We run indoor crab houses where live crabs sit in stacks of open boxes, and staff now walk every aisle to check them.
We want a wheeled inspection robot for our sites: a car-like base with an equipment box, a six-axis arm, and a camera with a ring light.

1. Volume is 50 robots a year, at no more than EUR 25,000 each for parts and assembly.
2. The arm carries 3 kg on top of the camera and light, in any pose. It reaches at least 680 mm from its shoulder axis and stays up if power fails.
3. The tool face follows ISO 9409-1-50-4-M6, so that our other tools fit.
4. Limits are 1,100 mm long, 750 mm wide in any driving state, 1,250 mm high with the arm folded, and 130 kg for our goods lift.
5. With the arm folded it drives at 1 m/s or more, climbs ramps of 1 in 10, and turns within an outer radius of 2.2 m.
6. Floors fall toward drains. All wheels must carry when one stands 20 mm higher than the others.
7. It runs from a 48 V battery for 3.4 hours at an average of 250 W. One person changes the battery from the side, in the aisle.
8. Staff will step on either side of the base to see into high boxes: 1,000 N.
9. The air is damp and salty, at up to 40 °C. The arm works over water and needs IP54.
10. No cable runs outside the arm between its foot and the tool face, where box rims would catch it.
11. People share the aisles. Follow ISO 3691-4, with a stop button at each end and a stop on contact at the front.
12. Our own technicians repair it. We'll stock at most three kinds of arm drive, and the electrics must be reachable with the arm in place.

The designer's answer:

## What the arm and the step ask

With the wrist stretched out, the payload sits about 0.80 m from the shoulder: 3 × 9.81 × 0.80 = 24 N m. With the camera head and the arm's own mass, I estimate 78 N m at the shoulder, 35 at the elbow and 10 at wrist 1. These estimates are still to be tested.

For driving I count 121 kg for the whole robot, so each wheel carries 121 × 9.81 / 4 = 297 N. A 1 in 10 ramp needs 118 N, and about 35 N of rolling drag comes on top.

## Choices that shape the robot

| Question | Chosen | Rejected, and why |
|---|---|---|
| Drive | One rear transaxle and a steered front axle | Two driven wheels with castors turn on the spot, which the 2.2 m radius doesn't need. They take two motors, gearboxes, brakes and drivers; the cost aim decides. |
| Uneven floor | Front axle swings on a central pin | With four wheel springs, a 20 mm rise changes each wheel's load by a quarter of rise times stiffness. To keep half of its 297 N, a spring may have 4 × 148 / 20 = 30 N/mm. The arm's 78 N m then shifts 76 N per wheel and tilts the base 0.6°, so the camera moves 8 mm. |
| Arm drives | Two sizes, three of each | One size means large drives in the wrist. Their bought parts weigh 0.74 kg more each: 2.2 kg at 0.7 m adds 15 N m to a shoulder that has none to spare. |
| Harness | Through hollow joints | An outside hose is ruled out by need 10. |

## A base that keeps four wheels down

The axles stand 544 apart and the tyre centres 512. The front axle swings ±3°, so one wheel can stand 512 × tan 3° = 27 mm higher. Its upper lugs then meet the side plates. The steering servo rides on the axle, so the swing doesn't steer.

The transaxle gives 24 N m per wheel: 2 × 24 / 0.155 = 310 N, against 153 N on the ramp. If the front tyres only scrub, 61 mm outside their kingpins, they need 2 × 0.7 × 297 × 0.061 = 25 N m. The 58:90 levers make that 16 N m at the servo, which is rated for 20.

The frame is welded from 2.66 sheet under a 3.04 deck, which suits 50 a year and the lift's limit. The arm stands on a pedestal that is bolted to the deck, so the hood carries none of its load.

## The step in each side

A faceted recess gives a foothold, and three steel knees carry its 14 thick printed floor. With all 1,000 N at the tip of one knee, the stress peaks where the knee is 23.5 high: 1,000 × 28 / (2.66 × 23.5² / 6) = 114 MPa, against 235.

## Six joints from two cartridges

Each joint has a strain wave reducer, a crossed roller bearing, a frameless motor, a brake, two encoder rings and its own drive board. The large motor gives 0.8 × 120 × 80% = 77 N m, held to the reducer's 75.

| Axis | Needs, N m | Rated / peak | Brake slips at |
|---|---|---|---|
| Base | acceleration only on a level floor | 75 / 110 | 144 |
| Shoulder | 78 | 75 / 110 | 144 |
| Elbow | 35 | 75 / 110 | 144 |
| Wrist 1 | 10 | 15 / 36 | 25 |
| Wrist 2 and 3 | under 10 | 15 / 36 | 25 |

The base's bearing takes the shoulder's 78 N m as tilt, and is rated for 150. Upper arm, forearm and wrist offset give a reach of 350 + 300 + 109 = 759.

At 40 °C the large drive boards need a heat path. A soft pad leads their heat into the brake and the motor carrier. I expect about 102 °C at rated torque, still to be tested.

## What each piece is made of

| Pieces | Material | Process |
|---|---|---|
| Joint housings, elbow, rims | A356 | Sand cast, machined, painted |
| Foot, link tubes, flanges, carriers, collar | 6061-T6 | Turned |
| Caps, arm plate, tool plate | 6061-T6 | Milled |
| Rotor shafts, cable tubes | 42CrMo4 | Turned, ground |
| Kingpins, pivot pin | 42CrMo4 | Turned |
| Frame, battery tunnel, axle | S235 | Laser-cut, folded or sawn, welded, powder coated |
| Shells, hood, box walls | DC01 | Laser-cut, folded or rolled, powder coated |
| Corners, side recesses | ASA | Printed |
| Camera bracket | 5052-H32 | Laser-cut, welded |
| Battery guides | Acetal | Milled |

Castings need draft and machining stock; a pattern pays at 50 to 200 pieces a year. Printing saves moulds for the corners. Reducers, motors, brakes, transaxle, servo, tyres, battery and controllers are bought.

## Power, leads and stopping

A 48 V, 24 Ah pack lies low between the axles: 64 cells × 3.2 V × 6 Ah = 1,229 Wh. Aged to 80%, it should still run for 1,229 × 90% × 80% / 250 W = 3.54 h, where 20 Ah would give 2.9. Eight by four by two cells of 32.5 × 71 take 260 × 130 × 142 of its 315 × 145 × 160 case; the rest is for walls, protection board and plug. It slides out sideways with its door and unplugs itself.

From the foot, two 1.5 mm² strands and a CAN pair run from board to board through tubes of 12 bore, with a slack loop in each joint. There are no hoses. The camera's lead plugs into the tool board and leaves through a sealed hole in the tool face's recess; one short lead feeds the ring light from the camera.

A safety relay limits the base to 0.1 m/s unless the arm is folded. With 0.1 s of delay and 0.9 m/s² it stops in 10 + 6 = 16 mm, within the front edge's 20. Backward it always keeps to 0.1 m/s, for the rear has the same edge: from 0.3 m/s it would need 30 + 50 = 80 mm.

## Building and repairing it

The frame is welded and coated first. Battery guides, axles, bumpers, pedestal, electrics, wheels, shell and box follow. Each arm drive is built as a cartridge and screwed into its housing; the arm then goes together from the foot outward while the harness is threaded. The battery goes in last.

Under each cap, the board and its plugs can be reached. The encoder rings are set on a 0.4 feeler foil, so no machine is needed. Two covers in the box's side lead to fuses and units with the arm in place.

## Check against the brief

| Need | Verdict |
|---|---|
| 1 Cost | Not costed: part prices and assembly hours are to be worked out against the EUR 25,000. The single transaxle, printed corners, sand castings and shared joint design serve it. |
| 2 Payload | Missed by 4% for continuous holding in the worst pose: 78 against 75 N m. The 110 N m peak covers movement; long holds go on the brake. |
| 2 Reach, power loss | Met: 759 mm against 680; the brake holds 1.8 times the shoulder's load. |
| 3 Tool face | Met: four M6 on a 50 circle, in a 63 face with a 31.5 recess and a 6 pin hole. Before a tool with a closed face goes on, the camera's lead is unplugged behind the collar and drawn out, and its hole is plugged. |
| 4 Size | Met: 1,038 of 1,100 long from safety edge to safety edge; 606 wide over the hub caps and about 665 at full lock, of 750; 1,111 of 1,250 high. |
| 4 Mass | To be tested: a fuller tally gives 121 kg, which is 16 over the first budget of 105 and 9 under the lift's limit. |
| 5 Driving | Met: 1.3 m/s against 1, with 1.5 m clear ahead; 310 N against 153; and about 1.9 m radius against 2.2. |
| 6 Floor | Met: 27 mm against 20. |
| 7 Battery | Running time met with a new pack: 1,229 × 90% / 250 = 4.42 h against 3.4. With a pack aged to 80%, 3.54 h leaves only 4% on estimated losses, and is to be tested. A safe change is missed: the 11.9 kg pack has no drawer stop, so it must be held as it comes out. |
| 8 Step | Steel knees met; the printed floor is to be tested. Missed at the front end of the step: about the line from the front pin to a rear tyre, 1,000 N there gives 1,000 × 0.153 = 153 N m against the robot's 121 × 9.81 × 0.116 = 138, and rocks the frame onto the axle's 3° stop. With the arm stretched out over that side, only 138 − 78 = 60 N m are left, so 1,000 × 0.109 = 109 N m at the middle of the step does the same. |
| 9 Environment | IP54, salt resistance and the box's heat at 40 °C are to be tested. The box has open vents, an open 11 mm hole in its top, four open 8 mm holes through the arm plate and a 1.5 gap round that plate, so it can't be hosed down, and the five holes need plugs, and the gap a seal, against drips. |
| 10 Cables | Met: the harness runs inside as far as the tool face, and the camera's lead leaves through the face's recess. From a socket in the collar's side it would run outside over the last 23 mm. |
| 11 Safety | Missed at the stop buttons: they are only 462 above the floor, too low for a standing person. Both ends have a contact edge, but missed there too: each is 544 wide, against 606 over the hub caps and about 665 at full lock, so a tyre can reach a foot that the edge misses. The arm's speed and force limits beside people are to be worked out. The rest is to be tested. |
| 12 Repair | Met for the drives: two kinds of the three allowed. Fuses and units are reached through the covers; taking out the units that stand behind others is to be tested. |

The arm has no hard stops. Its controller is bought with a safety-rated monitor, which halts the arm short of the box and of its harness's end; plain software would leave both to a single fault. How far ahead its limits must lie, and whether its rating holds with our own drive boards, is to be tested.

The model that follows lacks these changes, and each of them holds up its release:

1. Lock the axle's swing at standstill, also without power; the lock's load, with the arm out over the step, is to be worked out.
2. Add a hand-released catch that stops the battery while its guides still hold it; where it grips the pack, and how one person frees it with the pack in hand, is to be worked out.
3. Raise the stop buttons to standing reach, clear of the arm; their posts, and the room that the arm must leave them, are to be worked out.
4. Shorten the upper arm by 70: (78 − 35) × 70 / 350 = 9 N m less, so 69, with 689 of reach. With the present angles the camera head would then fold 63 mm nearer to the shoulder, and strike it when wrist 1 turns back by 40°, so a new folded pose is to be worked out. Weigh the arm to confirm the 69.
5. Widen both safety edges and their bars until they cover the tyres at full lock; the turning radius over their corners is to be worked out again.

design.py (build123d, millimetres) builds the pieces and their assembly, and ends with product, the parts list, where each made piece names the folder of its shop programs. Its other words: bodies: what moves as one, the first standing still; joins: how the copies of a body hold; joints: a tree, each at 0 in the pose drawn; stops: copies that meet at the end of a range; loops: pins that close a linkage; couples: gears, screws, belts and cables; rolls: how it runs on the floor; cables: drawn only; order: each copy with the way it comes from, and how far; show: about six seconds of the product at work; along: threaded on before the wire is fixed; yearly: how many are made in a year; spec: the ratings, loads, sizes and flows of such a product; drives: what moves each axis; tools: tool points with their payload; tolerances: datums, sizes and fits that matter, by piece. Part 1 of 4:

FILE: design.py
"""Inspection robot: a car-like base, an equipment box, a six-axis arm and a camera with a ring light. The front is -x."""

import math
from dataclasses import dataclass
from functools import cache

from build123d import *


# Screws and fits
PITCH = {2: 0.4, 2.5: 0.45, 3: 0.5, 4: 0.7, 5: 0.8, 6: 1, 8: 1.25, 10: 1.5, 12: 1.75, 16: 2}
CLEAR = {2.5: 2.9, 3: 3.4, 4: 4.5, 5: 5.5, 6: 6.6, 8: 9, 10: 11}
SLIP = 0.04  # comes off a spigot that slides into its bore
LEAD = 0.5  # lead-in chamfer
EDGE_BREAK = 0.4  # on cut edges that a hand meets; sheet is drawn square, and is ground or tumbled before its coat
SINK, SINK_D = 0.25, 7.2  # an M3 countersunk head lies this far under a round face
WELD_NUT = {4: (9, 3.5, 6), 5: (10, 4, 7), 6: (11, 5, 8)}  # DIN 929: across flats, height, and the hole for its collar


@dataclass(frozen=True)
class Size:
    """A joint size. z runs from the housing's output face to the cap, x out through the side port."""

    name: str
    r: float  # barrel
    port: float  # height of the port's axis
    reach: float  # from the barrel's axis to the next piece
    top: float  # crown of the cap
    seam: float  # height of the slanted seam on the axis
    slant: float
    spigot: float  # diameter of the output flange and of the port's socket
    dish: float  # hollow of the output flange
    ring_screws: int
    cap_circle: float  # radius
    gear_d: float  # reducer and motor from here on
    gear_end: float
    gear_flange: float  # thickness of the output bearing's flange
    gear_screws: int
    ratio: int
    race_d: float
    race_end: float
    cup_d: float
    output_circle: float
    output_screws: int
    stator_d: float
    rotor_d: float
    stack: float
    nose: float  # how far the wave generator's hub stands out for the tube's seal

    gear_circle = property(lambda j: j.gear_d / 2 - 3.25)  # radius of the reducer's bolt circle
    gear_angles = property(lambda j: evenly(j.gear_screws, 180 / j.gear_screws))
    gear_pilot = property(lambda j: j.cup_d / 2 + 2)  # radius of the pilots on both faces of the circular spline
    carrier_d = property(lambda j: j.stator_d + 7)
    boss = property(lambda j: j.output_circle + 3.5)  # radius of the flexspline's boss
    shaft_start = property(lambda j: j.gear_end - 8 - j.nose + TUBE_SEAL_W)
    pilot_end = property(lambda j: j.race_end + FLEX_BOSS - 0.5)
    band = property(lambda j: j.gear_end + 2 * FLANGE_T)  # the shoulder in the housing that takes the drive
    back = property(lambda j: j.gear_end + j.stack + 22)  # rear face of the motor carrier
    face = property(lambda j: j.reach - GAP)  # end of the port's neck
    neck_d = property(lambda j: j.spigot + 8)


LARGE = Size("Large", r=43, port=77, reach=54, top=129, seam=112, slant=13, spigot=75, dish=61, ring_screws=16, cap_circle=33,
             gear_d=80, gear_end=38, gear_flange=19, gear_screws=16, ratio=120, race_d=60, race_end=19, cup_d=63.5, output_circle=20, output_screws=16,
             stator_d=60, rotor_d=34, stack=20, nose=3)
SMALL = Size("Small", r=38, port=57, reach=52, top=103, seam=85, slant=17, spigot=65, dish=47, ring_screws=12, cap_circle=29,
             gear_d=70, gear_end=29, gear_flange=4, gear_screws=8, ratio=100, race_d=40, race_end=14, cup_d=43.2, output_circle=13, output_screws=6,
             stator_d=50, rotor_d=29, stack=8, nose=1)

# What both joint sizes share
GAP = 0.5  # between links that turn on each other
NECK, SOCKET, RING_AT = 8.5, 9, 4.3  # the neck with its radial screws
BLEND = 6  # how far the port's blend runs out along the barrel
WALL, BAND_H, BOSS_R, BOSS_H = 4, 9, 4.2, 15
CAP_ANGLES = (0, 120, 240)
CAP_OVER, BEAD_OVER, BEAD_H, CAP_EDGE = 0.8, 1.4, 2, 3
SCALLOP_W, SCALLOP_H, SCALLOP_FLARE = 13, 2.5, 22
CAP_WALL, CAP_ROOF, CAP_DOME_D, CAP_DOME_T, CAP_CORNER = 2.5, 4.5, 38, 2, 5
GASKET_T, GASKET_SET = 1, 0.8  # free and squeezed
OUTPUT_FACE, OUTPUT_WEB, FLEX_BOSS = 4, 5, 5
FLEX_RELIEF = 0.8  # the flexspline bears only under its boss, and its diaphragm is free to warp
PILOT_D, PILOT_SLIP = 19, 0.02  # g6; the output flange's pilot centres both the output bearing and the flexspline
SEAL_W = 3.5
SPLINE_T, FLANGE_T = 7, 3
STACK_ANGLES, STACK_SINK = (90, 270), 0.15  # two screws make one cartridge of reducer and motor
UNDERCUT_W, UNDERCUT_DEPTH = 1.5, 0.8  # at the foot of the motor carrier's cup
STACK_PIN, STACK_PIN_ANGLE, STACK_PIN_OUT = (3, 20), 180, 4  # a dowel clocks its pieces to each other and to the housing
STACK_PIN_SEAT = STACK_PIN[0] - 0.02  # the motor carrier alone holds the dowel, and is reamed under size for it
ROTOR_BEARING, BEARING_SPLIT = (20, 27, 4), 22.4  # 6704, and its inner ring's shoulder
ROTOR_SEAT = ROTOR_BEARING[1] - 0.01  # M7, for the front one
JOURNAL_D, JOURNAL_BAND = ROTOR_BEARING[0] + 0.01, (-0.008, 0.001)  # k5, ground; the front journal is also the shaft seal's track
PRELOAD_H, SHAFT_SEAL_D, BEARING_STOP = 0.6, 26, 23.6  # the rear one slides in, and is bonded where a wave washer presses it
SHAFT_BORE, SHAFT_END, SHAFT_BODY = 16, 19, 22
SHAFT_FLAT = 9  # from the axis
CONDUIT_D, CONDUIT_END, CONDUIT_BORE, CABLE_BUSH_L = 15, 14, 12, 4  # a bus lead passes with its plugs on
CONDUIT_FLAT, CONDUIT_CONE = 6.8, 2  # the flat for the encoder ring passes inside the seal's lip, and a cone then spreads it
TUBE_SEAL_D, TUBE_SEAL_W, GENERATOR_HUB = 21, 3, 24  # keeps the reducer's grease out of the rotor shaft's bore
END_TURNS = 4
POST_CIRCLE, POST_ANGLES, POST_H, POST_STUD = 25, (20, 140, 260), 16, 8
BRAKE_D, BRAKE_DISC_D = {"Large": 56, "Small": 38}, {"Large": 45, "Small": 33}
BRAKE_H, BRAKE_EAR, BRAKE_EAR_W, BRAKE_HUB, BRAKE_HUB_END = 12, 2.5, 6.5, 23, 9
BRAKE_SCREW_ANGLES = (60, 180, 300)  # the large brake has screws of its own between the posts
PCB_T, BOARD_R, BOARD_HOLE = 1.6, 33, 16.5
BOARD_AT = BRAKE_EAR + POST_H
BOARD_TOP = BOARD_AT + PCB_T
# In the large joints a soft pad leads the bridge's heat into the brake and the motor carrier: its free size, and its middle, under the low sides
GAP_PAD, GAP_PAD_X = (10, 24, 7.5), -22.5
# The drive board reads the motor's encoder ring below it and the output's above it. Each ring slides on its seat, and is locked
# on a feeler foil that lies on its heads, so that no other length of the joint sets the air gap
HEAD_H, AIR_GAP, RING_TRAVEL = 0.9, 0.4, 1
RING_GAP = HEAD_H + AIR_GAP
RING_D, RING_FACE, RING_HUB, RING_T = 30, 1.5, 4, 2.5
MAGNET_T = 1  # the nonius track lies on a circle of 18.9, so the motor's disc reaches in over the shaft's end
RING_NECK_D, RING_NECK_L = 22, 1  # its hub dips into the brake's bore
OUTPUT_HUB_D, OUTPUT_HUB_H, OUTPUT_SCREW_AT, OUTPUT_SCREW_ANGLE = 24, 7, 5, 152
SHAFT_TAIL = BOARD_AT - RING_GAP - RING_FACE
RING_SCREW_AT, SET_SCREW_L = SHAFT_TAIL - 1.3, 5
# Notches in the board's rim, for the cap's bosses and for leads from below: radius and angle of their middle, and width
BOSS_NOTCH, PORT_NOTCH, MOTOR_NOTCH = (32, 0, 16), (33, 42, 15), (33, 220, 11)
LEAD_NOTCH = (18.5, 14.5, 10)  # in the motor carrier, for the motor's plug: from this radius, width and depth
# Every socket is on top of the board, under the cap
DRIVE_PLUGS = {"centre": (-1.5, 20, 0), "port": (8.5, 24.5, 90), "motor": (-29, 0, 90)}
DRIVE_SOCKETS = {"centre CAN": (20.5, -10), "port CAN": (20.5, -2), "brake": (-1.5, 27.5), "thermistor": (2.8, -29)}
BUS_PLUG, MOTOR_PLUG, PLUG_LEADS = (10.2, 5.2, 17), (13.2, 5.2, 17), 14.5  # XT30 and MR30, mated; the leads leave sideways
BUS_PINS, MOTOR_PINS, PLUG_HOLE = (-2.5, 2.5), (-3.5, 0, 3.5), 1.8
COLLAR_CIRCLE = 27.5

# Arm: lengths between axes, and the pose
UPPER_ARM, FOREARM = 350, 300
UPPER_RISE, FOREARM_RISE = 26.1, 140.4  # degrees from +x
UPPER_D, FOREARM_D, TUBE_WALL = 65, 58, 2.5
CUFF, FLARE = 9, 19
FOOT_D, FOOT_T, FOOT_H, FOOT_CIRCLE, FOOT_PIN = 124, 10, 48, 54, 6
FOOT_PIN_ANGLES, FOOT_PIN_SEAT, FOOT_PIN_DEPTH = (90, 270), FOOT_PIN + 0.02, 7  # the foot slips over two pins that are pressed into the arm plate
FOOT_SLOT_L = 8  # one pin stands in a hole; the other, in a slot along the line of both, only clocks the foot
FOOT_PORT_ANGLE, FOOT_PORT_Z, FOOT_PORT_SEAT, FOOT_PORT_FACE = -33, 27, 41.5, 20  # the arm's socket, M16 x 1.5
FOOT_PLUG_AT, FOOT_PLUG_L = 86, 24  # its angled plug
COLLAR_H, TOOL_FACE = 35, 46
TOOL_D, TOOL_CIRCLE, TOOL_RECESS, TOOL_PIN = 63, 25, 31.5, 6  # ISO 9409-1-50-4-M6
COLLAR_TURN = 22.5  # between the collar's own screws and the tool's
BUTTON_AT, BUTTON_ANGLES = 23, (221, 260)
LEAD_HOLE_AT, LEAD_HOLE, LEAD_PLUG_ANGLE = (0, 10), 7, 40  # the camera's lead leaves through the tool face's recess; its small plug passes the hole
TOOL_BOARD_R, TOOL_BOARD_CIRCLE, TOOL_BOARD_ANGLES, TOOL_BOARD_LIFT, TOOL_LEAD_R = 22, 17.5, (120, 300), 3, 12.5
TOOL_PLUG_H = 6.3  # JST SH, top entry, mated

# Camera bracket: from the middle of the tool face
TOOL_PLATE_X, TOOL_PLATE_W, TOOL_PLATE_T = (-109, 34), 75, 10
OPENING_X, OPENING_D = -67, 46
BRACKET_T, BRACKET_W, BRACKET_L, BRACKET_Z, BRACKET_TIP, BRACKET_CREST = 1.9, 92, 123, (-84, 29), 12, 14
BRACKET_SCREWS, SPARE_ROWS = (-25, 0, 25), (8, 20)
CAMERA_LEAD, CAMERA_PLUG = (34, -33), (8, 12)  # its socket looks through the upright
UPRIGHT_T, SHELF_T, SHELF_W = 3.04, 3.04, 132
LIGHT_X, LIGHT_D, LIGHT_BORE, LIGHT_H, LIGHT_CIRCLE = -172, 150, 84, 26, 57
LIGHT_CAP_D, LIGHT_CAP_OUT, LIGHT_CAP_ANGLE = 14, 0.5, 265  # a round blanking cap in its rim
CAMERA, CAMERA_Z, CAMERA_SCREWS = (54, 86, 28), -39, (-22.5, 22.5)

# Wheels
WHEEL_X, WHEEL_Z = 272, 155
TYRE_D, TYRE_W, TREAD_PITCHES, TYRE_HOLES = 310, 62, 27, 24
GROOVE_LEAN = 22  # of the shoulder grooves
TYRE_BORE = 208  # before it is stretched onto the rim
RIM_Y, RIM_W, RIM_D, BEAD_D, RIM_LIP = 281, 50, 222, 213, 5
DISC_DEPTH, DISC_T, RIB_DEPTH = 21, 9, 10
STUD_CIRCLE, HUB_CAP_D, HUB_CAP_OUT = 50, 68, 22
HUB_Y, HUB_L, HUB_D, HUB_FLANGE_D, HUB_FLANGE_T, HUB_PILOT = 224, 44, 54, 124, 8, 62
WHEEL_BEARING = (20, 42, 12)  # 6004
AXLE_END, AXLE_KEY = 292, (6, 30)  # DIN 6885 key

# Steering
KINGPIN_Y, KINGPIN_D, KINGPIN_BUSH = 195, 16, 18
BEAM, BEAM_WALL, BEAM_Y = 40, 3, 164
LUG_T, LUG_Y = 9.53, 120
ROCK = 3  # the front axle swings so far either way, and keeps both driven wheels on the floor
PIVOT_D, PIVOT_L, PIVOT_PLAY, HANGER_T, HANGER_H = 25, 50, 0.6, 7.94, 44
PIN_HEAD, PIN_FLATS, PIN_STEM, PIN_FREE = (22, 8), 18, 12, 0.5
PIVOT_ACCESS = 28  # in the front plate: drills and reamers reach both hangers through it, in a 25 extension
TIE_WINDOW = ((-234.5, 143), (-138, 206))
KNUCKLE_D, KNUCKLE_H, KNUCKLE_FLAT, BUSH_FLANGE = 48, 37.4, 18, 1  # 0.6 of end play between the welded lugs
LEVER_T, LEVER_TIP, LEVER_W = 7.94, (88, 18), 24
SERVO_X, PITMAN_TIP, PITMAN_CIRCLE, SERVO_CIRCLE = -238, (56, 16), 13, 45
TIE_Z, BALL_W, BALL_WASHER, ROD_END_L = 176, 12, 1.6, 36
SERVO_PLATE_Z, SERVO_PLATE_T, SERVO_PLATE, SERVO_POST_D, SERVO_POST_Y = 200, 6.35, (100, 144), 25, 56

# Frame
FRAME_X, FRAME_Y, FRAME_Z = 430, 150, 133
FRAME_T, DECK_T, DECK_TOP, DECK_Y = 2.66, 3.04, 408.5, 198
DECK_UNDER = DECK_TOP - DECK_T
HATCH_X, HATCH_W = (100, 330), 220
CROSS, CROSS_X = 25, (-365, -55, 55, 365)
PAD, PAD_Y, PAD_SCREWS = (100, 50), 137, ((-35, 132), (35, 132))
TUNNEL_X, TUNNEL_Y, TUNNEL_Z, TUNNEL_T = 97, 194, (128, 310), 1.9
DOOR_FRAME_T, DOOR_TOP = 4.76, 296  # the door passes under the skirt
BATTERY, DOOR_PLAY = (160, 315, 145), 1.5
SLIDE, SLIDE_H, SLIDE_PLAY, SLIDE_RAMP, SLIDE_SCREWS = (30, 384, 30), 16, 0.75, (20, 3), (172, 12)  # a guide in each corner of the tunnel
HANDLE_PITCH, HANDLE, HANDLE_FOOT = 132, (26, 45, 12), (24, 8)  # its width, height and bar; length and thickness of a foot
DOOR_SCREWS = [(x, z) for x in (-90, 90) for z in (150, 280)]
BATTERY_SCREWS = [(side * HANDLE_PITCH / 2, z) for z in (165, 265) for side in (-1, 1)]  # the upper two hold the handle
BUMPER_X, BUMPER_Z, BUMPER_L, BUMPER_BAR, BUMPER_WALL = -465, 153, 540, 20, 1.5
BUMPER_SCREWS = (-192, -64, 64, 192)
EDGE_BOSS = (-19, -178, 10)  # on top of the switch strip: x from its back, y and diameter
BUMPER_BRACKET_Y, BUMPER_BRACKET_T, BUMPER_BOLTS = 100, 4.76, ((-14, 182), (14, 182))

# Shell
SHEET_T = 1.52
SHELL_TOP = DECK_TOP + SHEET_T
SHELL_X, SHELL_END, REAR_END = (-410, 404), 440, 445
SHELL_IN, SHELL_SHOULDER, SHELL_Y, SHELL_LOW, SKIRT_LOW = 168, 238, 268, 347, 299
SHELL_BELT = SHELL_TOP - (SHELL_Y - SHELL_SHOULDER)
SKIRT_X = (154, 120)
RECESS_X, RECESS_BACK, RECESS_FLOOR = (122, 138, 119, 104), (205, 232), 383.5  # the floor stops short of the lower fold
RECESS_SCREWS = ((-70, 159), (70, 159))  # they only keep it in place
RECESS_T, RECESS_LUG_X = 14, (8, 80)  # its floor and its two lugs
RECESS_UNDER = RECESS_FLOOR - RECESS_T
KNEES_X, KNEE_Y, KNEE_LOW, KNEE_TIP = (-90, 0, 90), 263, 316, 12  # three steel knees on each side plate carry the recess's floor
CORNER_SCREWS, END_SCREWS = ((423, 164), (423, 186)), ((423, -60), (423, 60))

# Equipment box
BOX_L, BOX_W, BOX_TOP, BOX_LOW, BOX_R = 890, 400, 580, 410.5, 50
BOX_SCREWS, BOX_SCREW_Z = (-322, -187, 0, 187, 322), 429
VENT_X, VENT_PITCH, VENT_Z, VENT_D = 188, 14.7, 464, 8.5
AERIAL_X, AERIAL_D = -373, 11
RAIL, RAIL_L, RAIL_SCREWS, RAIL_SCREW_Y = (30, 5), 760, (-360, -130, 130, 360), 181
# What sits in the box's two end faces: piece, the end's side in x, and y
END_DEVICES, DEVICE_Z = (("Stop button", 1, 70), ("Reset button", 1, 15), ("Aerial", 1, -100), ("Stop button", -1, -30), ("Aerial", -1, 80)), 462
OVERRIDE_AT = (0, 503)  # x and z in the far wall: whoever holds the key stands beside the robot's path
PANEL_HOLE, DEVICE_DEPTH, ISOLATOR_DEPTH = 22.4, 32, 45
ARM_LEAD_AT = (103, 75)  # where the arm's cable goes through the hood
COVER, COVER_AT, COVER_LAP, COVER_SCREWS = (300, 132), (260, 503), (18, 10), (283, 86)  # two service covers in the far wall
PLATE, PLATE_TOP = (172, 280, 20), 595
PLATE_SCREWS = [(-79, y) for y in (-117, 0, 117)] + [(x, y) for x in (-56, 6, 68) for y in (-131, 131)]
SPARE_PITCH = 120
PEDESTAL_T, LEG, LEG_AT, PEDESTAL_BOLT = 6.35, 25, (55, 90), 84
TRAY, TRAY_X, TRAY_T, MOUNT_H, MOUNT_AT = (298, 300), 251, 4.76, 12, ((143, 137), (387, 137))
# Where cables go down through the trays and the hatches
DROPS = {"battery": (118, 62), "interlock": (118, 93), "motor": (118, -20), "brake": (118, 15), "steering": (-118, 50), "steering bus": (-118, -26), "bumper": (-118, -52),
         "front sensors": (-118, -78), "rear sensors": (118, -88)}
TRAY_TOP = DECK_TOP + MOUNT_H + TRAY_T
# Units on the trays: middle, size and pitch of their four screws
UNITS = {
    "Computer": ((-325, -50), (126, 130, 55), (100, 142)),
    "Router": ((-335, 80), (80, 64, 28), (60, 76)),
    "Inertial unit": ((-272, 80), (24, 30, 16), (14, 42)),
    "Arm controller": ((-195, 0), (104, 200, 62), (80, 212)),
    "Converter": ((180, -72), (66, 86, 32), (48, 98)),
    "Safety relay": ((255, -72), (44, 86, 70), (28, 98)),
    "Wheel driver": ((338, -58), (86, 116, 42), (66, 128)),
    "Contactor": ((312, 78), (44, 44, 52), (28, 56)),
}
TWIN = 50  # a second contactor stands this far behind the first
POWER_BOARD, POWER_BOARD_AT, POWER_BOARD_HOLES, STANDOFF_H = (120, 90), (220, 62), (110, 80), 8
POWER_SOCKETS = {"battery": (-46, 0), "to contactors": (-8, 0), "from contactors": (12, 0), "precharge": (-44, 30), "converter": (-22, -33), "wheels": (22, -33), "arm": (22, 33),
                 "steering": (42, 33), "control": (-33, 21)}
STRIP_W, STRIP_H = 14, 6  # the row of sockets on each unit

ON = (Align.CENTER, Align.CENTER, Align.MIN)
UNDER = (Align.CENTER, Align.CENTER, Align.MAX)


def polar(r, angle):
    return r * math.cos(math.radians(angle)), r * math.sin(math.radians(angle))


def outline(*corners, plane=Plane.XY):
    """A polygon. A third figure at a corner chamfers it, or rounds it if negative."""
    with BuildSketch() as sketch:
        turn = sum(a[0] * b[1] - a[1] * b[0] for a, b in zip(corners, corners[1:] + corners[:1]))
        Polygon(*[c[:2] for c in corners][:: 1 if turn > 0 else -1], align=None)
        for x, y, size in (c for c in corners if len(c) == 3):
            corner = min(sketch.vertices(), key=lambda v: math.hypot(v.X - x, v.Y - y))
            chamfer(corner, size) if size > 0 else fillet(corner, -size)
    return plane * sketch.sketch


def half_section(*corners):
    """Corners (r, z) of a turned piece."""
    return outline(*corners, plane=Plane.XZ)


def bore(d, depth):
    Cylinder(d / 2, depth, align=UNDER, mode=Mode.SUBTRACT)


def tapped(d, depth):
    """A blind metric thread over its deeper core hole."""
    bore(d, depth)
    bore(round(d - PITCH[d], 1), depth + 3 * PITCH[d])


def sunk_hole(d, depth, head):
    """A hole with a 90 degree countersink that is head wide at the face."""
    cone = (head - d) / 2
    add(Solid.revolve(Face(Wire.make_polygon([(0, 0, 1), (0, 0, -depth), (d / 2, 0, -depth), (d / 2, 0, -cone), (head / 2 + 0.2, 0, 0.2), (head / 2 + 0.2, 0, 1)])), 360, Axis.Z),
        mode=Mode.SUBTRACT)


def sleeve(inside, outside, z0, z1):
    with BuildPart() as part:
        revolve(half_section((inside / 2, z0), (outside / 2, z0), (outside / 2, z1), (inside / 2, z1)))
    return part.part


def flipped(z):
    """A face at z that looks down."""
    return Location((0, 0, z), (180, 0, 0))


def circle_of(r, angles, z=0, down=False):
    return [Pos(*polar(r, a)) * (flipped(z) if down else Pos(0, 0, z)) for a in angles]


def evenly(count, start=0):
    return [start + 360 * k / count for k in range(count)]


def radial(r, angles, z):
    """Places on a round face, looking outward."""
    return [Rot(0, 0, a) * Location((r, 0, z), (0, 90, 0)) for a in angles]


def ring(j, r, z):
    return radial(r, evenly(j.ring_screws, 180 / j.ring_screws), z)


def socket(j, mouth):
    """A neck's socket with its countersunk radial holes; mouth looks out of it."""
    revolve(mouth * half_section((0, 0), (j.spigot / 2 + LEAD, 0), (j.spigot / 2, -LEAD), (j.spigot / 2, -SOCKET), (0, -SOCKET)),
            Axis(mouth), mode=Mode.SUBTRACT)
    with Locations(*[mouth * place for place in ring(j, j.neck_d / 2, -RING_AT)]):
        sunk_hole(CLEAR[3], 5, SINK_D)


# ---------------------------------------------------------------- Arm: made pieces


def port_mouth(j):
    return Location(Plane((j.face, 0, j.port), x_dir=(0, 0, 1), z_dir=(1, 0, 0)))


def seam_plane(j, lift=0):
    rise = polar(1, j.slant)
    return Plane((0, 0, j.seam + lift), x_dir=(rise[0], 0, rise[1]), z_dir=(-rise[1], 0, rise[0]))


def seam_height(j, angle):
    return j.seam + polar(j.cap_circle, angle)[0] * math.tan(math.radians(j.slant))


@cache
def port_blend(j):
    """The side port, flowing into the barrel: rings from the port's shoulder to a saddle on the barrel."""
    port_r, barrel_r, shoulder, steps = j.r - 0.5, j.r - 0.1, j.face - NECK, 48
    rings = [[] for _ in range(6)]
    for angle in evenly(steps):
        along, across = polar(1, angle)
        saddle = (abs(across / (port_r + 0.2)) ** 2.5 + abs(along / (port_r + BLEND)) ** 2.5) ** -0.4
        landing = math.sqrt(barrel_r**2 - (saddle * across) ** 2)
        knee = landing + (saddle - port_r) * saddle * across**2 / landing
        for k, points in enumerate(rings):
            t = k / (len(rings) - 1)
            r = port_r + t * t * (saddle - port_r)
            points.append(((1 - t) ** 2 * shoulder + 2 * t * (1 - t) * knee + t * t * landing, r * across, j.port + r * along))
    rings.append([(-10, y / 3, j.port + (z - j.port) / 3) for _, y, z in rings[0]])
    *skin, root = [Wire([Edge.make_spline(points, periodic=True, parameters=list(range(steps + 1)))]) for points in rings]
    return Solid(Shell([Face(skin[0]), *Shell.make_loft(skin).faces(), *Shell.make_loft([skin[-1], root], ruled=True).faces(), Face(root)]))


def housing_skin(j, stock=0):
    """The T of barrel and port. The casting has stock on its three ends."""
    with BuildPart() as part:
        with Locations(Location((0, 0, -stock), (0, 0, 180))):
            Cylinder(j.r, j.top + 20, align=ON)
        add(port_blend(j))
        with Locations(port_mouth(j) * Pos(0, 0, stock)):
            Cylinder(j.neck_d / 2, NECK + stock + 1, align=UNDER)
        split(bisect_by=seam_plane(j, stock), keep=Keep.BOTTOM)
    return part.part


def housing_room(j, stock=0):
    """The cored hollow, with the shoulder for the drive and three bosses for the cap."""
    inner, gear, band = j.r - WALL, j.gear_d / 2 + 0.2 - stock, j.carrier_d / 2 - stock
    with BuildPart() as port:
        with Locations(port_mouth(j) * Pos(0, 0, 30)):
            Cylinder(j.spigot / 2 - 2, j.face + 30, align=UNDER)
        Cylinder(j.r + 0.5, j.band + BAND_H + 1, align=ON, mode=Mode.SUBTRACT)
    with BuildPart() as part:
        revolve(half_section((0, -30), (gear, -30), (gear, j.band - stock), (band, j.band - stock), (band, j.band + BAND_H),
                             (inner, j.band + BAND_H, -3), (inner, j.top + 30), (0, j.top + 30)))
        add(port.part)
        for angle in CAP_ANGLES:
            with BuildSketch(Plane.XY.offset(seam_height(j, angle) - BOSS_H)):
                with PolarLocations(j.cap_circle + 5, 1, angle):
                    SlotCenterToCenter(10, 2 * BOSS_R)
            extrude(amount=BOSS_H + 6, mode=Mode.SUBTRACT)
    return part.part


def make_housing(j):
    with BuildPart() as part:
        add(housing_skin(j))
        add(housing_room(j), mode=Mode.SUBTRACT)
        socket(j, port_mouth(j))
        seal = j.gear_d / 2 + 0.5
        revolve(half_section((0, 0), (seal + LEAD, 0), (seal, LEAD), (seal, SEAL_W), (0, SEAL_W)), mode=Mode.SUBTRACT)
        revolve(half_section((0, j.band), (j.carrier_d / 2 + LEAD, j.band), (j.carrier_d / 2, j.band + LEAD), (0, j.band + LEAD)), mode=Mode.SUBTRACT)
        with Locations(*circle_of(j.gear_circle, j.gear_angles, j.band, down=True)):
            bore(3, BAND_H + 3)
        with Locations(*circle_of(j.gear_circle, [STACK_PIN_ANGLE], j.band, down=True)):
            bore(STACK_PIN[0] + 0.1, STACK_PIN_OUT + 1)
        for angle in CAP_ANGLES:
            with Locations(*circle_of(j.cap_circle, [angle], seam_height(j, angle) + 1)):
                tapped(3, 10)
    return part.part


def cap_pocket(j):
    """The cap's hollow between its three screw lobes."""
    with BuildSketch() as sketch:
        Circle(j.r - CAP_WALL)
        with PolarLocations(j.cap_circle + 5, len(CAP_ANGLES)):
            SlotCenterToCenter(10, 2 * BOSS_R, mode=Mode.SUBTRACT)
        fillet([v for v in sketch.vertices() if math.hypot(v.X, v.Y) > j.r - CAP_WALL - 0.01], CAP_CORNER)
    return sketch.sketch


def scallop_corners(j):
    """One flank of a screw's pocket, from its round end out past the cap's edge."""
    (x, y), (run, rise) = polar(SCALLOP_W / 2, 90 + SCALLOP_FLARE), polar(20, SCALLOP_FLARE)
    return (j.cap_circle + x, y), (j.cap_circle + x + run, y + rise)


def make_cap(j):
    with BuildPart() as part:
        with Locations((0, 0, j.top)):
            Cylinder(j.r + BEAD_OVER, 40, align=UNDER, rotation=(0, 0, 180))
            split(bisect_by=seam_plane(j, GASKET_SET + BEAD_H), keep=Keep.BOTTOM)
        revolve(half_section((0, j.top - 40), (j.r + CAP_OVER, j.top - 40), (j.r + CAP_OVER, j.top, -CAP_EDGE), (0, j.top)))
        split(bisect_by=seam_plane(j, GASKET_SET), keep=Keep.TOP)
        extrude(Pos(0, 0, j.top - CAP_ROOF) * cap_pocket(j), -40, mode=Mode.SUBTRACT)
        with Locations((0, 0, j.top - CAP_DOME_T)):
            bore(CAP_DOME_D, 10)
        flank = scallop_corners(j)
        mouth = outline(*flank, *[(x, -y) for x, y in flank[::-1]])
        with BuildSketch(Plane.XY.offset(j.top)):
            with PolarLocations(j.cap_circle, len(CAP_ANGLES)):
                Circle(SCALLOP_W / 2)
            with PolarLocations(0, len(CAP_ANGLES)):
                add(mouth)
        extrude(amount=-SCALLOP_H, mode=Mode.SUBTRACT)
        with Locations(*circle_of(j.cap_circle, CAP_ANGLES, j.top)):
            bore(CLEAR[3], 40)
    return part.part


def make_gasket(j):
    """Lies in the plane of the seam."""
    stretch = 1 / math.cos(math.radians(j.slant))
    screws = [(x * stretch, y) for x, y in (polar(j.cap_circle, a) for a in CAP_ANGLES)]
    with BuildPart() as part:
        with BuildSketch() as sketch:
            Ellipse(j.r * stretch, j.r)
            Ellipse((j.r - WALL) * stretch, j.r - WALL, mode=Mode.SUBTRACT)
            for screw, angle in zip(screws, CAP_ANGLES):
                with Locations(Location(screw, angle) * Pos(1.5, 0)):
                    SlotCenterToCenter(3, 2 * BOSS_R)
            fillet([v for v in sketch.vertices() if math.isclose(math.hypot(v.X / stretch, v.Y), j.r - WALL, abs_tol=0.01)], 1)
            with Locations(*screws):
                Circle(1.9, mode=Mode.SUBTRACT)
        extrude(amount=GASKET_T)
    return part.part


def make_output_flange(j):
    """Joins the output bearing to the next link's neck."""
    rim, end, floor = (j.spigot - SLIP) / 2, -GAP - SOCKET, OUTPUT_FACE - OUTPUT_WEB
    pilot, seat = (PILOT_D - PILOT_SLIP) / 2, CONDUIT_END / 2
    with BuildPart() as part:
        revolve(half_section((seat, floor, 0.3), (j.dish / 2, floor), (j.dish / 2, end, LEAD), (rim, end, LEAD), (rim, OUTPUT_FACE, LEAD),
                             (pilot, OUTPUT_FACE), (pilot, j.pilot_end, LEAD), (seat, j.pilot_end, 0.2)))
        with Locations(*circle_of(j.output_circle, evenly(j.output_screws), OUTPUT_FACE)):
            bore(CLEAR[4], OUTPUT_WEB)
        with Locations(*ring(j, j.spigot / 2, -GAP - RING_AT)):
            bore(3, (j.spigot - j.dish) / 2 + 0.5)
        if j is SMALL:
            with Locations(*circle_of(COLLAR_CIRCLE, evenly(4), end, down=True)):
                tapped(3, 8)
    return part.part


def conduit_flat_start(j):
    return j.back + BOARD_TOP + RING_GAP + RING_T


def make_conduit(j):
    """Turns with the output, clear of the rotor. It guards the harness, is ground for the inner seal's lip, and carries the output's encoder ring."""
    inner, r, seat, start = CONDUIT_BORE / 2, CONDUIT_D / 2, (CONDUIT_END - PILOT_SLIP) / 2, OUTPUT_FACE - OUTPUT_WEB + CABLE_BUSH_L
    neck, end = j.back + BOARD_AT, j.back + BOARD_TOP + RING_GAP + OUTPUT_HUB_H + RING_TRAVEL
    with BuildPart() as part:
        revolve(half_section((inner, start), (seat, start, 0.3), (seat, j.pilot_end), (r, j.pilot_end), (r, neck - CONDUIT_CONE), (seat, neck), (seat, end, 0.3), (inner, end, 0.3)))
        extrude(beyond_flat(CONDUIT_FLAT, conduit_flat_start(j)), OUTPUT_HUB_H, mode=Mode.SUBTRACT)
    return part.part


def stack_holes(j, z, depth, pin=STACK_PIN[0] + 0.1):
    """The reducer's bolt circle and the dowel's hole, down from a face at z."""
    with Locations(*circle_of(j.gear_circle, j.gear_angles, z)):
        bore(CLEAR[3], depth)
    with Locations(*circle_of(j.gear_circle, [STACK_PIN_ANGLE], z)):
        bore(pin, depth)


def make_bearing_plate(j):
    """Between reducer and motor, with the shaft seal and the front bearing."""
    z, rim, gear_pilot, motor_pilot = j.gear_end, j.gear_d / 2, j.gear_pilot - SLIP / 2, (j.stator_d - SLIP) / 2
    seat, width = ROTOR_SEAT / 2, ROTOR_BEARING[2]
    with BuildPart() as part:
        revolve(half_section((SHAFT_SEAL_D / 2, z - 1.5, 0.3), (gear_pilot, z - 1.5, 0.3), (gear_pilot, z), (rim, z), (rim, z + FLANGE_T),
                             (motor_pilot, z + FLANGE_T), (motor_pilot, z + 5, LEAD), (seat + 2, z + 5), (seat + 2, z + 2.5 + width),
                             (seat, z + 2.5 + width, 0.3), (seat, z + 2.5), (BEARING_STOP / 2, z + 2.5), (BEARING_STOP / 2, z + 1.5), (SHAFT_SEAL_D / 2, z + 1.5)))
        stack_holes(j, z + FLANGE_T, FLANGE_T)
        with Locations(*circle_of(j.gear_circle, STACK_ANGLES, z + FLANGE_T)):
            bore(CLEAR[2.5], FLANGE_T)
    return part.part


def stack_start(j):
    return j.gear_end + 6.5 + END_TURNS


def lead_notch(j):
    start, width, _ = LEAD_NOTCH
    return Rot(0, 0, MOTOR_NOTCH[1]) * outline((start, -width / 2, -3.5), (j.r, -width / 2), (j.r, width / 2), (start, width / 2, -3.5))


def undercut(j):
    return sleeve(j.carrier_d - SLIP - 2 * UNDERCUT_DEPTH, j.carrier_d - SLIP, j.band, j.band + UNDERCUT_W)


def make_carrier(j):
    """The cup that holds the stator, the rear bearing, the brake and the posts."""
    z, cup, stator, seat = j.gear_end + FLANGE_T, (j.carrier_d - SLIP) / 2, j.stator_d / 2, (ROTOR_BEARING[1] + 0.03) / 2
    step, floor = stack_start(j) + j.stack, j.back - 6
    with BuildPart() as part:
        revolve(half_section((stator, z, LEAD), (j.gear_d / 2, z), (j.gear_d / 2, j.band, LEAD), (cup, j.band), (cup, j.back, 1), (BEARING_STOP / 2, j.back),
                             (BEARING_STOP / 2, j.back - 1), (seat, j.back - 1), (seat, floor, 0.3), (stator - 1, floor), (stator - 1, step), (stator, step)))
        add(undercut(j), mode=Mode.SUBTRACT)
        stack_holes(j, j.band, FLANGE_T, pin=STACK_PIN_SEAT)
        with Locations(*circle_of(j.gear_circle, STACK_ANGLES, j.band)):
            sunk_hole(CLEAR[2.5], FLANGE_T, 5.6 + 2 * STACK_SINK)
        with Locations(*circle_of(POST_CIRCLE, BRAKE_SCREW_ANGLES if j is LARGE else POST_ANGLES, j.back)):
            tapped(3, 6.5)
        extrude(Pos(0, 0, j.back) * lead_notch(j), -LEAD_NOTCH[2], mode=Mode.SUBTRACT)
    return part.part


def beyond_flat(x, z):
    return outline((x, -4), (x + 1, -4), (x + 1, 4), (x, 4), plane=Plane.XY.offset(z))


def rear_bearing_at(j):
    return j.back - 1 - PRELOAD_H - ROTOR_BEARING[2]


def journals(j):
    """Where the rotor shaft's front and rear journal start and end."""
    return (j.gear_end - 2, j.gear_end + 2.5 + ROTOR_BEARING[2]), (rear_bearing_at(j), j.back + 1)


def rotor_shaft_section(j, stock=0):
    """Both journals and the wave generator's seat are turned with stock for grinding."""
    z, inner, end, journal, body = j.gear_end, SHAFT_BORE / 2, (SHAFT_END - SLIP) / 2, JOURNAL_D / 2 + stock, (SHAFT_BODY - SLIP) / 2
    ((nose, front), (rear, heel)), stop, tail, seat = journals(j), stack_start(j), j.back + SHAFT_TAIL, end + stock
    return half_section((inner, j.shaft_start), (seat, j.shaft_start, 0.3 + stock), (seat, nose), (journal, nose, 0.2 + stock), (journal, front), (body, front), (body, z + 8.5),
                        (body + 1.5, z + 8.5), (body + 1.5, stop), (body, stop), (body, rear, 0.3), (journal, rear), (journal, heel, 0.2 + stock), (end, heel),
                        (end, tail, 0.3), (inner, tail))


def make_rotor_shaft(j):
    """Hollow; the wave generator sits on one flat, the brake's hub and the encoder ring on the other."""
    (nose, _), (_, heel) = journals(j)
    with BuildPart() as part:
        revolve(rotor_shaft_section(j))
        for shoulder, length in ((nose, -BOARD_AT), (heel, BOARD_AT)):
            extrude(beyond_flat(SHAFT_FLAT, shoulder), length, mode=Mode.SUBTRACT)
    return part.part


def make_drive_board():
    """The same servo drive sits in each of the six joints."""
    with BuildPart() as part:
        with BuildSketch():
            Circle(BOARD_R)
            for (r, angle, width), count in ((BOSS_NOTCH, len(CAP_ANGLES)), (PORT_NOTCH, 1), (MOTOR_NOTCH, 1)):
                with PolarLocations(r, count, angle):
                    Circle(width / 2, mode=Mode.SUBTRACT)
            Circle(BOARD_HOLE / 2, mode=Mode.SUBTRACT)
            with Locations(*circle_of(POST_CIRCLE, POST_ANGLES)):
                Circle(1.6, mode=Mode.SUBTRACT)
            for use, (x, y, turn) in DRIVE_PLUGS.items():
                with Locations(*[Location((x, y), turn) * Pos(pin, 0) for pin in (MOTOR_PINS if use == "motor" else BUS_PINS)]):
                    Circle(PLUG_HOLE / 2, mode=Mode.SUBTRACT)
        extrude(amount=PCB_T)
    return part.part


ELBOW_BEND = LARGE.face - NECK
ELBOW_MOUTHS = (flipped(-LARGE.face), Location(Plane((LARGE.face, 0, 0), x_dir=(0, 1, 0), z_dir=(1, 0, 0))))


def elbow_run(bend_r, neck_r, past):
    """A quarter bend with a straight at each end, which stops past the mouths."""
    with BuildPart() as part:
        with BuildSketch(Plane.XY.offset(-ELBOW_BEND)):
            Circle(bend_r)
        revolve(axis=Axis((ELBOW_BEND, 0, -ELBOW_BEND), (0, 1, 0)), revolution_arc=90)
        with Locations(*[mouth * Pos(0, 0, past) for mouth in ELBOW_MOUTHS]):
            Cylinder(neck_r, NECK + past, align=UNDER)
    return part.part


def elbow_room(past):
    """The cored hollow; it narrows behind each socket."""
    narrow = LARGE.spigot / 2 - 2
    with BuildPart() as part:
        add(elbow_run(LARGE.r - 0.5 - WALL, narrow, 0))
        for mouth in ELBOW_MOUTHS:
            split(bisect_by=Plane(mouth).offset(-SOCKET - 3), keep=Keep.BOTTOM)
        add(elbow_run(narrow, narrow, past))
    return part.part


def make_elbow():
    j = LARGE
    with BuildPart() as part:
        add(elbow_run(j.r - 0.5, j.neck_d / 2, 0))
        add(elbow_room(1), mode=Mode.SUBTRACT)
        for mouth in ELBOW_MOUTHS:
            socket(j, mouth)
    return part.part


def link_tube(d, length, near, far):
    """A tube with a cuff and a spigot at each end; z runs between the two necks."""

    def end(j):
        spigot = (j.spigot - SLIP) / 2
        return [(d / 2 - TUBE_WALL, 0.3 - SOCKET, LEAD), (spigot, 0.3 - SOCKET, LEAD), (spigot, 0), (j.r, 0, LEAD), (j.r, CUFF, -2), (d / 2, CUFF + FLARE, -2)]

    with BuildPart() as part:
        revolve(half_section(*end(near), *[(r, length - z, *edge) for r, z, *edge in reversed(end(far))]))
        for j, z in ((near, -RING_AT), (far, length + RING_AT)):
            with Locations(*ring(j, j.spigot / 2, z)):
                bore(3, (j.spigot - d) / 2 + TUBE_WALL + 0.5)
    return part.part


UPPER_TUBE_L, FOREARM_TUBE_L = UPPER_ARM - 2 * LARGE.face, FOREARM - LARGE.face - SMALL.face


def make_upper_tube():
    return link_tube(UPPER_D, UPPER_TUBE_L, LARGE, LARGE)


def make_forearm_tube():
    return link_tube(FOREARM_D, FOREARM_TUBE_L, LARGE, SMALL)


FOOT_MOUTH = Pos(0, 0, FOOT_H - GAP)
FOOT_PORT = radial(FOOT_PORT_SEAT, [FOOT_PORT_ANGLE], FOOT_PORT_Z)[0]


def foot_slot():
    with BuildSketch() as sketch:
        with PolarLocations(FOOT_CIRCLE, 1, FOOT_PIN_ANGLES[1]):
            SlotOverall(FOOT_SLOT_L, FOOT_PIN_SEAT)
    return sketch.sketch


def make_foot():
    j, top = LARGE, FOOT_H - GAP
    with BuildPart() as part:
        revolve(half_section((j.spigot / 2 - 3, 0, LEAD), (FOOT_D / 2, 0, LEAD), (FOOT_D / 2, FOOT_T, 1), (j.r + 4, FOOT_T), (j.r, FOOT_T + 12),
                             (j.r, top - NECK, LEAD), (j.neck_d / 2, top - NECK), (j.neck_d / 2, top), (j.spigot / 2 - 3, top)))
        socket(j, FOOT_MOUTH)
        with Locations(*circle_of(FOOT_CIRCLE, evenly(4, 45), FOOT_T)):
            bore(CLEAR[6], FOOT_T)
        with Locations(*circle_of(FOOT_CIRCLE, FOOT_PIN_ANGLES[:1], 0, down=True)):
            bore(FOOT_PIN_SEAT, FOOT_PIN_DEPTH)
        mouths = part.edges(Select.LAST).group_by(Axis.Z)[0]
        extrude(foot_slot(), FOOT_PIN_DEPTH, mode=Mode.SUBTRACT)
        chamfer(mouths + part.edges(Select.LAST).group_by(Axis.Z)[0], LEAD)
        with Locations(FOOT_PORT):
            Cylinder(FOOT_PORT_FACE / 2, 6, align=ON, mode=Mode.SUBTRACT)
            bore(16, 10)
    return part.part


COLLAR_ROOM, COLLAR_FLOOR = 46, 32


def make_collar():
    """The tool flange, in the coordinates of the last joint. Its face is ISO 9409-1-50-4-M6."""
    j, floor = SMALL, -GAP - SOCKET
    with BuildPart() as part:
        revolve(half_section((j.spigot / 2, -GAP, LEAD), (j.r, -GAP, LEAD), (j.r, -COLLAR_H, 1.5), (TOOL_D / 2, -COLLAR_H), (TOOL_D / 2, -TOOL_FACE, LEAD),
                             (TOOL_RECESS / 2, -TOOL_FACE, LEAD), (TOOL_RECESS / 2, 6 - TOOL_FACE), (0, 6 - TOOL_FACE), (0, -COLLAR_FLOOR),
                             (COLLAR_ROOM / 2, -COLLAR_FLOOR), (COLLAR_ROOM / 2, floor), (j.spigot / 2, floor)))
        with Locations(*circle_of(TOOL_CIRCLE, evenly(4), -TOOL_FACE, down=True)):
            tapped(6, 8)
        with Locations(*circle_of(TOOL_CIRCLE, [45], -TOOL_FACE, down=True)):
            bore(TOOL_PIN, 7)
        with Locations(*circle_of(COLLAR_CIRCLE, evenly(4, COLLAR_TURN), -TOOL_FACE, down=True)):
            bore(5.9, TOOL_FACE + floor - 20)
            bore(CLEAR[3], TOOL_FACE + floor)
        with Locations(*circle_of(TOOL_BOARD_CIRCLE, TOOL_BOARD_ANGLES, -COLLAR_FLOOR)):
            tapped(3, 7)
        with Locations(*radial(j.r, BUTTON_ANGLES, -BUTTON_AT)):
            sunk_hole(10, j.r - COLLAR_ROOM / 2 + 1, 13)
        with Locations((*LEAD_HOLE_AT, -COLLAR_FLOOR)):
            bore(LEAD_HOLE, TOOL_FACE - 6 - COLLAR_FLOOR)
    return part.part


def make_tool_board():
    """Reads the buttons and feeds the camera."""
    with BuildPart() as part:
        with BuildSketch():
            Circle(TOOL_BOARD_R)
            with Locations(LEAD_HOLE_AT):
                Circle(LEAD_HOLE / 2, mode=Mode.SUBTRACT)
            with Locations(*circle_of(TOOL_BOARD_CIRCLE, TOOL_BOARD_ANGLES)):
                Circle(1.6, mode=Mode.SUBTRACT)
        extrude(amount=PCB_T)
    return part.part


def make_tool_plate():
    """Its top lies on the tool face."""
    x0, x1 = TOOL_PLATE_X
    with BuildPart() as part:
        side = TOOL_PLATE_W / 2
        extrude(outline((x0, -side), (x1, -side, -3), (x1, side, -3), (x0, side)), -TOOL_PLATE_T)
        with Locations((OPENING_X, 0)):
            bore(OPENING_D, TOOL_PLATE_T)
        with Locations(LEAD_HOLE_AT):
            bore(LEAD_HOLE, TOOL_PLATE_T)
        with Locations(*circle_of(TOOL_CIRCLE, evenly(4))):
            bore(CLEAR[6], TOOL_PLATE_T)
        with Locations(*circle_of(TOOL_CIRCLE, [45])):  # blind, so that the pin can't drop out
            bore(TOOL_PIN, TOOL_PIN)
        with Locations(*[Location((x0, y, -TOOL_PLATE_T / 2), (0, -90, 0)) for y in BRACKET_SCREWS]):
            tapped(4, 10)
    return part.part


def make_camera_upright():
    """Drawn in y and z; it widens from the gussets to the shelf."""
    side, foot, (low, high) = BRACKET_W / 2, SHELF_W / 2 - 1, BRACKET_Z
    with BuildPart() as part:
        extrude(outline((-foot, low), (foot, low), (side, high), (-side, high)), UPRIGHT_T)
        with Locations(*[(y, z) for y in BRACKET_SCREWS for z in (-TOOL_PLATE_T / 2, *SPARE_ROWS)], *[(y, CAMERA_Z) for y in CAMERA_SCREWS]):
            Hole(CLEAR[4] / 2)
        with Locations(CAMERA_LEAD):
            Hole(CAMERA_PLUG[0] / 2 + 0.5)
    return part.part


def make_gusset():
    """Drawn in x and z."""
    back, (low, high) = TOOL_PLATE_X[0], BRACKET_Z
    tip = back - BRACKET_L
    with BuildPart() as part:
        extrude(outline((tip, low), (back - UPRIGHT_T, low), (back - UPRIGHT_T, high), (back - BRACKET_CREST, high), (tip, low + BRACKET_TIP)), BRACKET_T)
        with Locations((back - 86, low + 37), (back - 85, low + 26)):
            Hole(CLEAR[3] / 2)
    return part.part


def make_shelf():
    with BuildPart() as part:
        with BuildSketch():
            with Locations((TOOL_PLATE_X[0] - BRACKET_L / 2, 0)):
                RectangleRounded(BRACKET_L + 4, SHELF_W, 4)
            with Locations((LIGHT_X, 0)):
                Circle(LIGHT_BORE / 2 - 4, mode=Mode.SUBTRACT)
                with Locations(*circle_of(LIGHT_CIRCLE, (90, 180, 270))):
                    Circle(CLEAR[3] / 2, mode=Mode.SUBTRACT)
        extrude(amount=SHELF_T)
    return part.part

# ---------------------------------------------------------------- Arm: bought pieces


def make_output_race(j):
    """Inner ring of the crossed roller bearing, with a raised seat of the size of the flexspline's boss."""
    r, middle, relief = j.race_d / 2, j.race_end - 4.5, j.race_end - FLEX_RELIEF
    with BuildPart() as part:
        revolve(half_section((PILOT_D / 2, OUTPUT_FACE, LEAD), (r, OUTPUT_FACE), (r, middle - 3), (r + 3, middle), (r, middle + 3), (r, relief), (j.boss, relief),
                             (j.boss, j.race_end, 0.2), (PILOT_D / 2, j.race_end)))
        with Locations(*circle_of(j.output_circle, evenly(j.output_screws), j.race_end)):
            bore(CLEAR[4], j.race_end)
    return part.part


def stack_threads(j):
    return circle_of(j.gear_circle, STACK_ANGLES, j.gear_end - SPLINE_T)


def make_output_ring(j):
    """Outer ring of the crossed roller bearing, with its flange."""
    r, middle, body, seat, room = j.race_d / 2 + 0.05, j.race_end - 4.5, j.gear_d / 2 - 6.5, j.gear_end - SPLINE_T, j.cup_d / 2 + 1
    with BuildPart() as part:
        revolve(half_section((r, OUTPUT_FACE + 1), (body, OUTPUT_FACE + 1, LEAD), (body, seat - j.gear_flange), (j.gear_d / 2, seat - j.gear_flange, LEAD), (j.gear_d / 2, seat),
                             (j.gear_pilot, seat), (j.gear_pilot, seat - 1.7), (room, seat - 1.7), (room, j.race_end - FLEX_RELIEF), (r, j.race_end - FLEX_RELIEF),
                             (r, middle + 3), (r + 3, middle), (r, middle - 3)))
        stack_holes(j, seat, j.gear_flange)
        with Locations(*stack_threads(j)):
            bore(2.5, 4)
    return part.part


def make_circular_spline(j):
    z, front, teeth, pilot = j.gear_end, j.gear_end - SPLINE_T, j.cup_d / 2 + 0.05, j.gear_pilot - SLIP / 2
    with BuildPart() as part:
        revolve(half_section((teeth, front - 1.5), (pilot, front - 1.5, 0.3), (pilot, front), (j.gear_d / 2, front), (j.gear_d / 2, z, LEAD), (j.gear_pilot, z, LEAD),
                             (j.gear_pilot, z - 1.7), (teeth, z - 1.7)))
        stack_holes(j, z, SPLINE_T)
        with Locations(*circle_of(j.gear_circle, STACK_ANGLES, z)):
            bore(CLEAR[2.5], SPLINE_T)
    return part.part


def make_flexspline(j):
    z, r, boss = j.race_end, j.cup_d / 2, j.boss
    with BuildPart() as part:
        revolve(half_section((PILOT_D / 2, z, LEAD), (r, z, 0.5), (r, j.gear_end - 2), (r - 0.6, j.gear_end - 2), (r - 0.6, z + 1), (boss, z + 1), (boss, z + FLEX_BOSS),
                             (PILOT_D / 2, z + FLEX_BOSS)))
        with Locations(*circle_of(j.output_circle, evenly(j.output_screws), z + FLEX_BOSS)):
            bore(4, FLEX_BOSS)
    return part.part


def make_wave_generator(j):
    """Its hub takes the rotor shaft from behind, and the tube's seal from the front."""
    z, r, nose = j.gear_end, j.cup_d / 2 - 0.65, j.shaft_start - TUBE_SEAL_W
    with BuildPart() as part:
        revolve(half_section((SHAFT_END / 2, j.shaft_start), (TUBE_SEAL_D / 2, j.shaft_start), (TUBE_SEAL_D / 2, nose, 0.3), (GENERATOR_HUB / 2, nose), (GENERATOR_HUB / 2, z - 8),
                             (r, z - 8, LEAD), (r, z - 2, LEAD), (r - 1.5, z - 2), (r - 1.5, z - 3), (r - 3.5, z - 3), (r - 3.5, z - 2), (SHAFT_END / 2, z - 2, 0.2)))
        extrude(beyond_flat(SHAFT_FLAT + SLIP, j.shaft_start), z - 2 - LEAD - j.shaft_start)
    return part.part


def make_stator(j):
    z0, z1, inner, outer = stack_start(j), stack_start(j) + j.stack, j.rotor_d / 2 + 0.5, (j.stator_d - SLIP) / 2
    with BuildPart() as part:
        revolve(half_section((inner, z0), (inner + 1, z0), (inner + 1, z0 - END_TURNS, -1.5), (outer - 1.5, z0 - END_TURNS, -1.5), (outer - 1.5, z0), (outer, z0),
                             (outer, z1, LEAD), (outer - 1.5, z1), (outer - 1.5, z1 + END_TURNS, -1.5), (inner + 1, z1 + END_TURNS, -1.5), (inner + 1, z1), (inner, z1)))
    return part.part


def make_rotor(j):
    with BuildPart() as part:
        revolve(half_section((SHAFT_BODY / 2, stack_start(j), LEAD), (j.rotor_d / 2, stack_start(j)), (j.rotor_d / 2, stack_start(j) + j.stack),
                             (SHAFT_BODY / 2, stack_start(j) + j.stack)))
    return part.part


def lip_seal(shaft, bore_d, z, width):
    """Its lip is drawn a little into the shaft, and its rubber rim into the bore."""
    outside = bore_d + 0.3
    with BuildPart() as part:
        revolve(half_section((shaft / 2 + 0.5, z), (outside / 2, z), (outside / 2, z + width), (outside / 2 - 1, z + width), (outside / 2 - 1, z + 1),
                             (shaft / 2 + 1.2, z + 1), (shaft / 2 + 0.8, z + width - 0.4), (shaft / 2 - 0.15, z + width - 0.8)))
    return part.part


def make_joint_seal(j):
    return lip_seal(j.spigot, j.gear_d + 1, GAP, SEAL_W - GAP)


def make_shaft_seal():
    return lip_seal(ROTOR_BEARING[0], SHAFT_SEAL_D, 0, 3)


def make_tube_seal():
    return lip_seal(CONDUIT_D, TUBE_SEAL_D, 0, TUBE_SEAL_W)


def ears(r, angles, size):
    with BuildSketch() as sketch:
        for angle in angles:
            with PolarLocations(r - 4, 1, angle):
                SlotCenterToCenter(8, size)
            with PolarLocations(r, 1, angle):
                Circle(1.6, mode=Mode.SUBTRACT)
        Circle(BRAKE_D["Small"] / 2 - 1, mode=Mode.SUBTRACT)
    return sketch.sketch


def brake_body(j):
    """End plate, sprung armature and magnet, round the room for the disc."""
    r, room, slot = BRAKE_D[j.name] / 2, BRAKE_HUB / 2 + 0.3, BRAKE_DISC_D[j.name] / 2 + 0.5
    revolve(half_section((room, 0), (r, 0), (r, BRAKE_H), (room, BRAKE_H), (room, 4.6), (slot, 4.6), (slot, 2.4), (room, 2.4)))


BRAKE_SEAT, BRAKE_THREAD_L = BOARD_AT - STANDOFF_H, 5.5
BRAKE_THREADS = circle_of(POST_CIRCLE, POST_ANGLES, BRAKE_SEAT)


def make_large_brake():
    """Three screws through its outer pole hold it on the motor carrier, and the board's standoffs stand on it."""
    with BuildPart() as part:
        brake_body(LARGE)
        with BuildSketch(Plane.XY.offset(BRAKE_SEAT)):
            for angle in POST_ANGLES + BRAKE_SCREW_ANGLES:
                with PolarLocations(POST_CIRCLE + 2, 1, angle):
                    SlotCenterToCenter(4, BRAKE_EAR_W)
        extrude(amount=BRAKE_H, mode=Mode.SUBTRACT)
        with Locations(*circle_of(POST_CIRCLE, BRAKE_SCREW_ANGLES, BRAKE_SEAT)):
            bore(3.2, BRAKE_SEAT)
        with Locations(*BRAKE_THREADS):
            bore(3, BRAKE_THREAD_L)
    return part.part


def make_small_brake():
    """The board's posts hold its ears."""
    with BuildPart() as part:
        brake_body(SMALL)
        extrude(ears(POST_CIRCLE, POST_ANGLES, BRAKE_EAR_W), BRAKE_EAR)
    return part.part


def make_brake_disc(j):
    """The lined disc on its hub, which floats on the shaft's flat; the brake keeps it captive."""
    hub, rim, end = BRAKE_HUB / 2, BRAKE_DISC_D[j.name] / 2, BRAKE_HUB_END
    with BuildPart() as part:
        revolve(half_section((SHAFT_END / 2, 1, 0.2), (hub, 1), (hub, 2.5), (rim, 2.5), (rim, 4.5), (hub, 4.5), (hub, end), (SHAFT_END / 2, end)))
        extrude(beyond_flat(SHAFT_FLAT + SLIP, end), 1 + LEAD - end)
    return part.part


RING_THREAD = Location((RING_D / 2, 0, RING_SCREW_AT), (0, 90, 0))
OUTPUT_RING_THREAD = Location((OUTPUT_HUB_D / 2, 0, OUTPUT_SCREW_AT), (0, 90, 0))


def make_motor_ring():
    """A magnet disc on a hub that slides on the rotor shaft, with a set screw on the flat."""
    start, face = SHAFT_TAIL - RING_HUB, SHAFT_TAIL + RING_FACE
    inner, seat, neck, rim = SHAFT_BORE / 2, SHAFT_END / 2, RING_NECK_D / 2, RING_D / 2
    with BuildPart() as part:
        revolve(half_section((seat, start, 0.3), (neck, start), (neck, start + RING_NECK_L), (rim, start + RING_NECK_L), (rim, face), (inner, face),
                             (inner, face - MAGNET_T), (seat, face - MAGNET_T)))
        with Locations(RING_THREAD):
            bore(2, RING_D / 2 - SHAFT_FLAT)
    return part.part


def make_output_encoder_ring():
    """A magnet disc on a hub that slides on the cable tube, with a set screw on the flat."""
    inner, hub = CONDUIT_END / 2, OUTPUT_HUB_D / 2
    with BuildPart() as part:
        revolve(half_section((inner, 0, 0.3), (RING_D / 2, 0), (RING_D / 2, RING_T), (hub, RING_T), (hub, OUTPUT_HUB_H, LEAD), (inner, OUTPUT_HUB_H)))
        with Locations(OUTPUT_RING_THREAD):
            bore(2, hub - CONDUIT_FLAT)
    return part.part


def make_gap_pad():
    """Drawn free; the drive board squeezes it onto the brake."""
    with BuildPart() as part:
        Box(*GAP_PAD, align=ON)
    return part.part


def make_plug(size, pins):
    """A board's socket with its keyed plug in it, as one piece."""
    with BuildPart() as part:
        Box(*size, align=ON)
        chamfer(part.edges().filter_by(Axis.Z).group_by(Axis.X)[-1], 1.5)
        with Locations(*[(x, 0) for x in pins]):
            Cylinder(PLUG_HOLE / 2 - 0.1, PCB_T + 1, align=UNDER)
    return part.part


def make_foot_socket():
    """An M12 hybrid socket in an M16 x 1.5 body; it seats on z = 0."""
    with BuildPart() as part:
        extrude(outline(*[polar(17 / math.sqrt(3), a) for a in evenly(6)]), 5)
        revolve(half_section((0, -11), (8, -11, 1), (8, 0), (6, 0), (6, 16, LEAD), (0, 16)))
    return part.part


def make_foot_plug():
    """Angled, with its coupling nut; its boot points along y."""
    bend = FOOT_PLUG_AT - FOOT_PORT_SEAT
    with BuildPart() as part:
        revolve(half_section((6, 7), (8, 7, 1), (8, 21, 1), (6.5, 21), (6.5, 24), (7.5, 24), (7.5, bend + 7.5, -4), (0, bend + 7.5), (0, 16), (6, 16)))
        with Locations(Location((0, 0, bend), (-90, 0, 0))):
            Cone(7, 5, FOOT_PLUG_L, align=ON)
    return part.part


def make_cable_bush():
    """Lines the mouth of the cable way; its flange lies under z = 0."""
    r, inner = (CONDUIT_END - 2 * SLIP) / 2, CONDUIT_BORE / 2
    with BuildPart() as part:
        revolve(half_section((inner, -1.5, -1), (r + 2, -1.5), (r + 2, 0), (r, 0), (r, CABLE_BUSH_L - 0.2, 0.3), (inner, CABLE_BUSH_L - 0.2)))
    return part.part


def make_post():
    with BuildPart() as part:
        with BuildSketch():
            RegularPolygon(2.5, 6, major_radius=False, rotation=30)
        extrude(amount=POST_H)
        Cylinder(1.5, POST_STUD, align=UNDER)
        with Locations((0, 0, POST_H)):
            bore(3, 7)
    return part.part
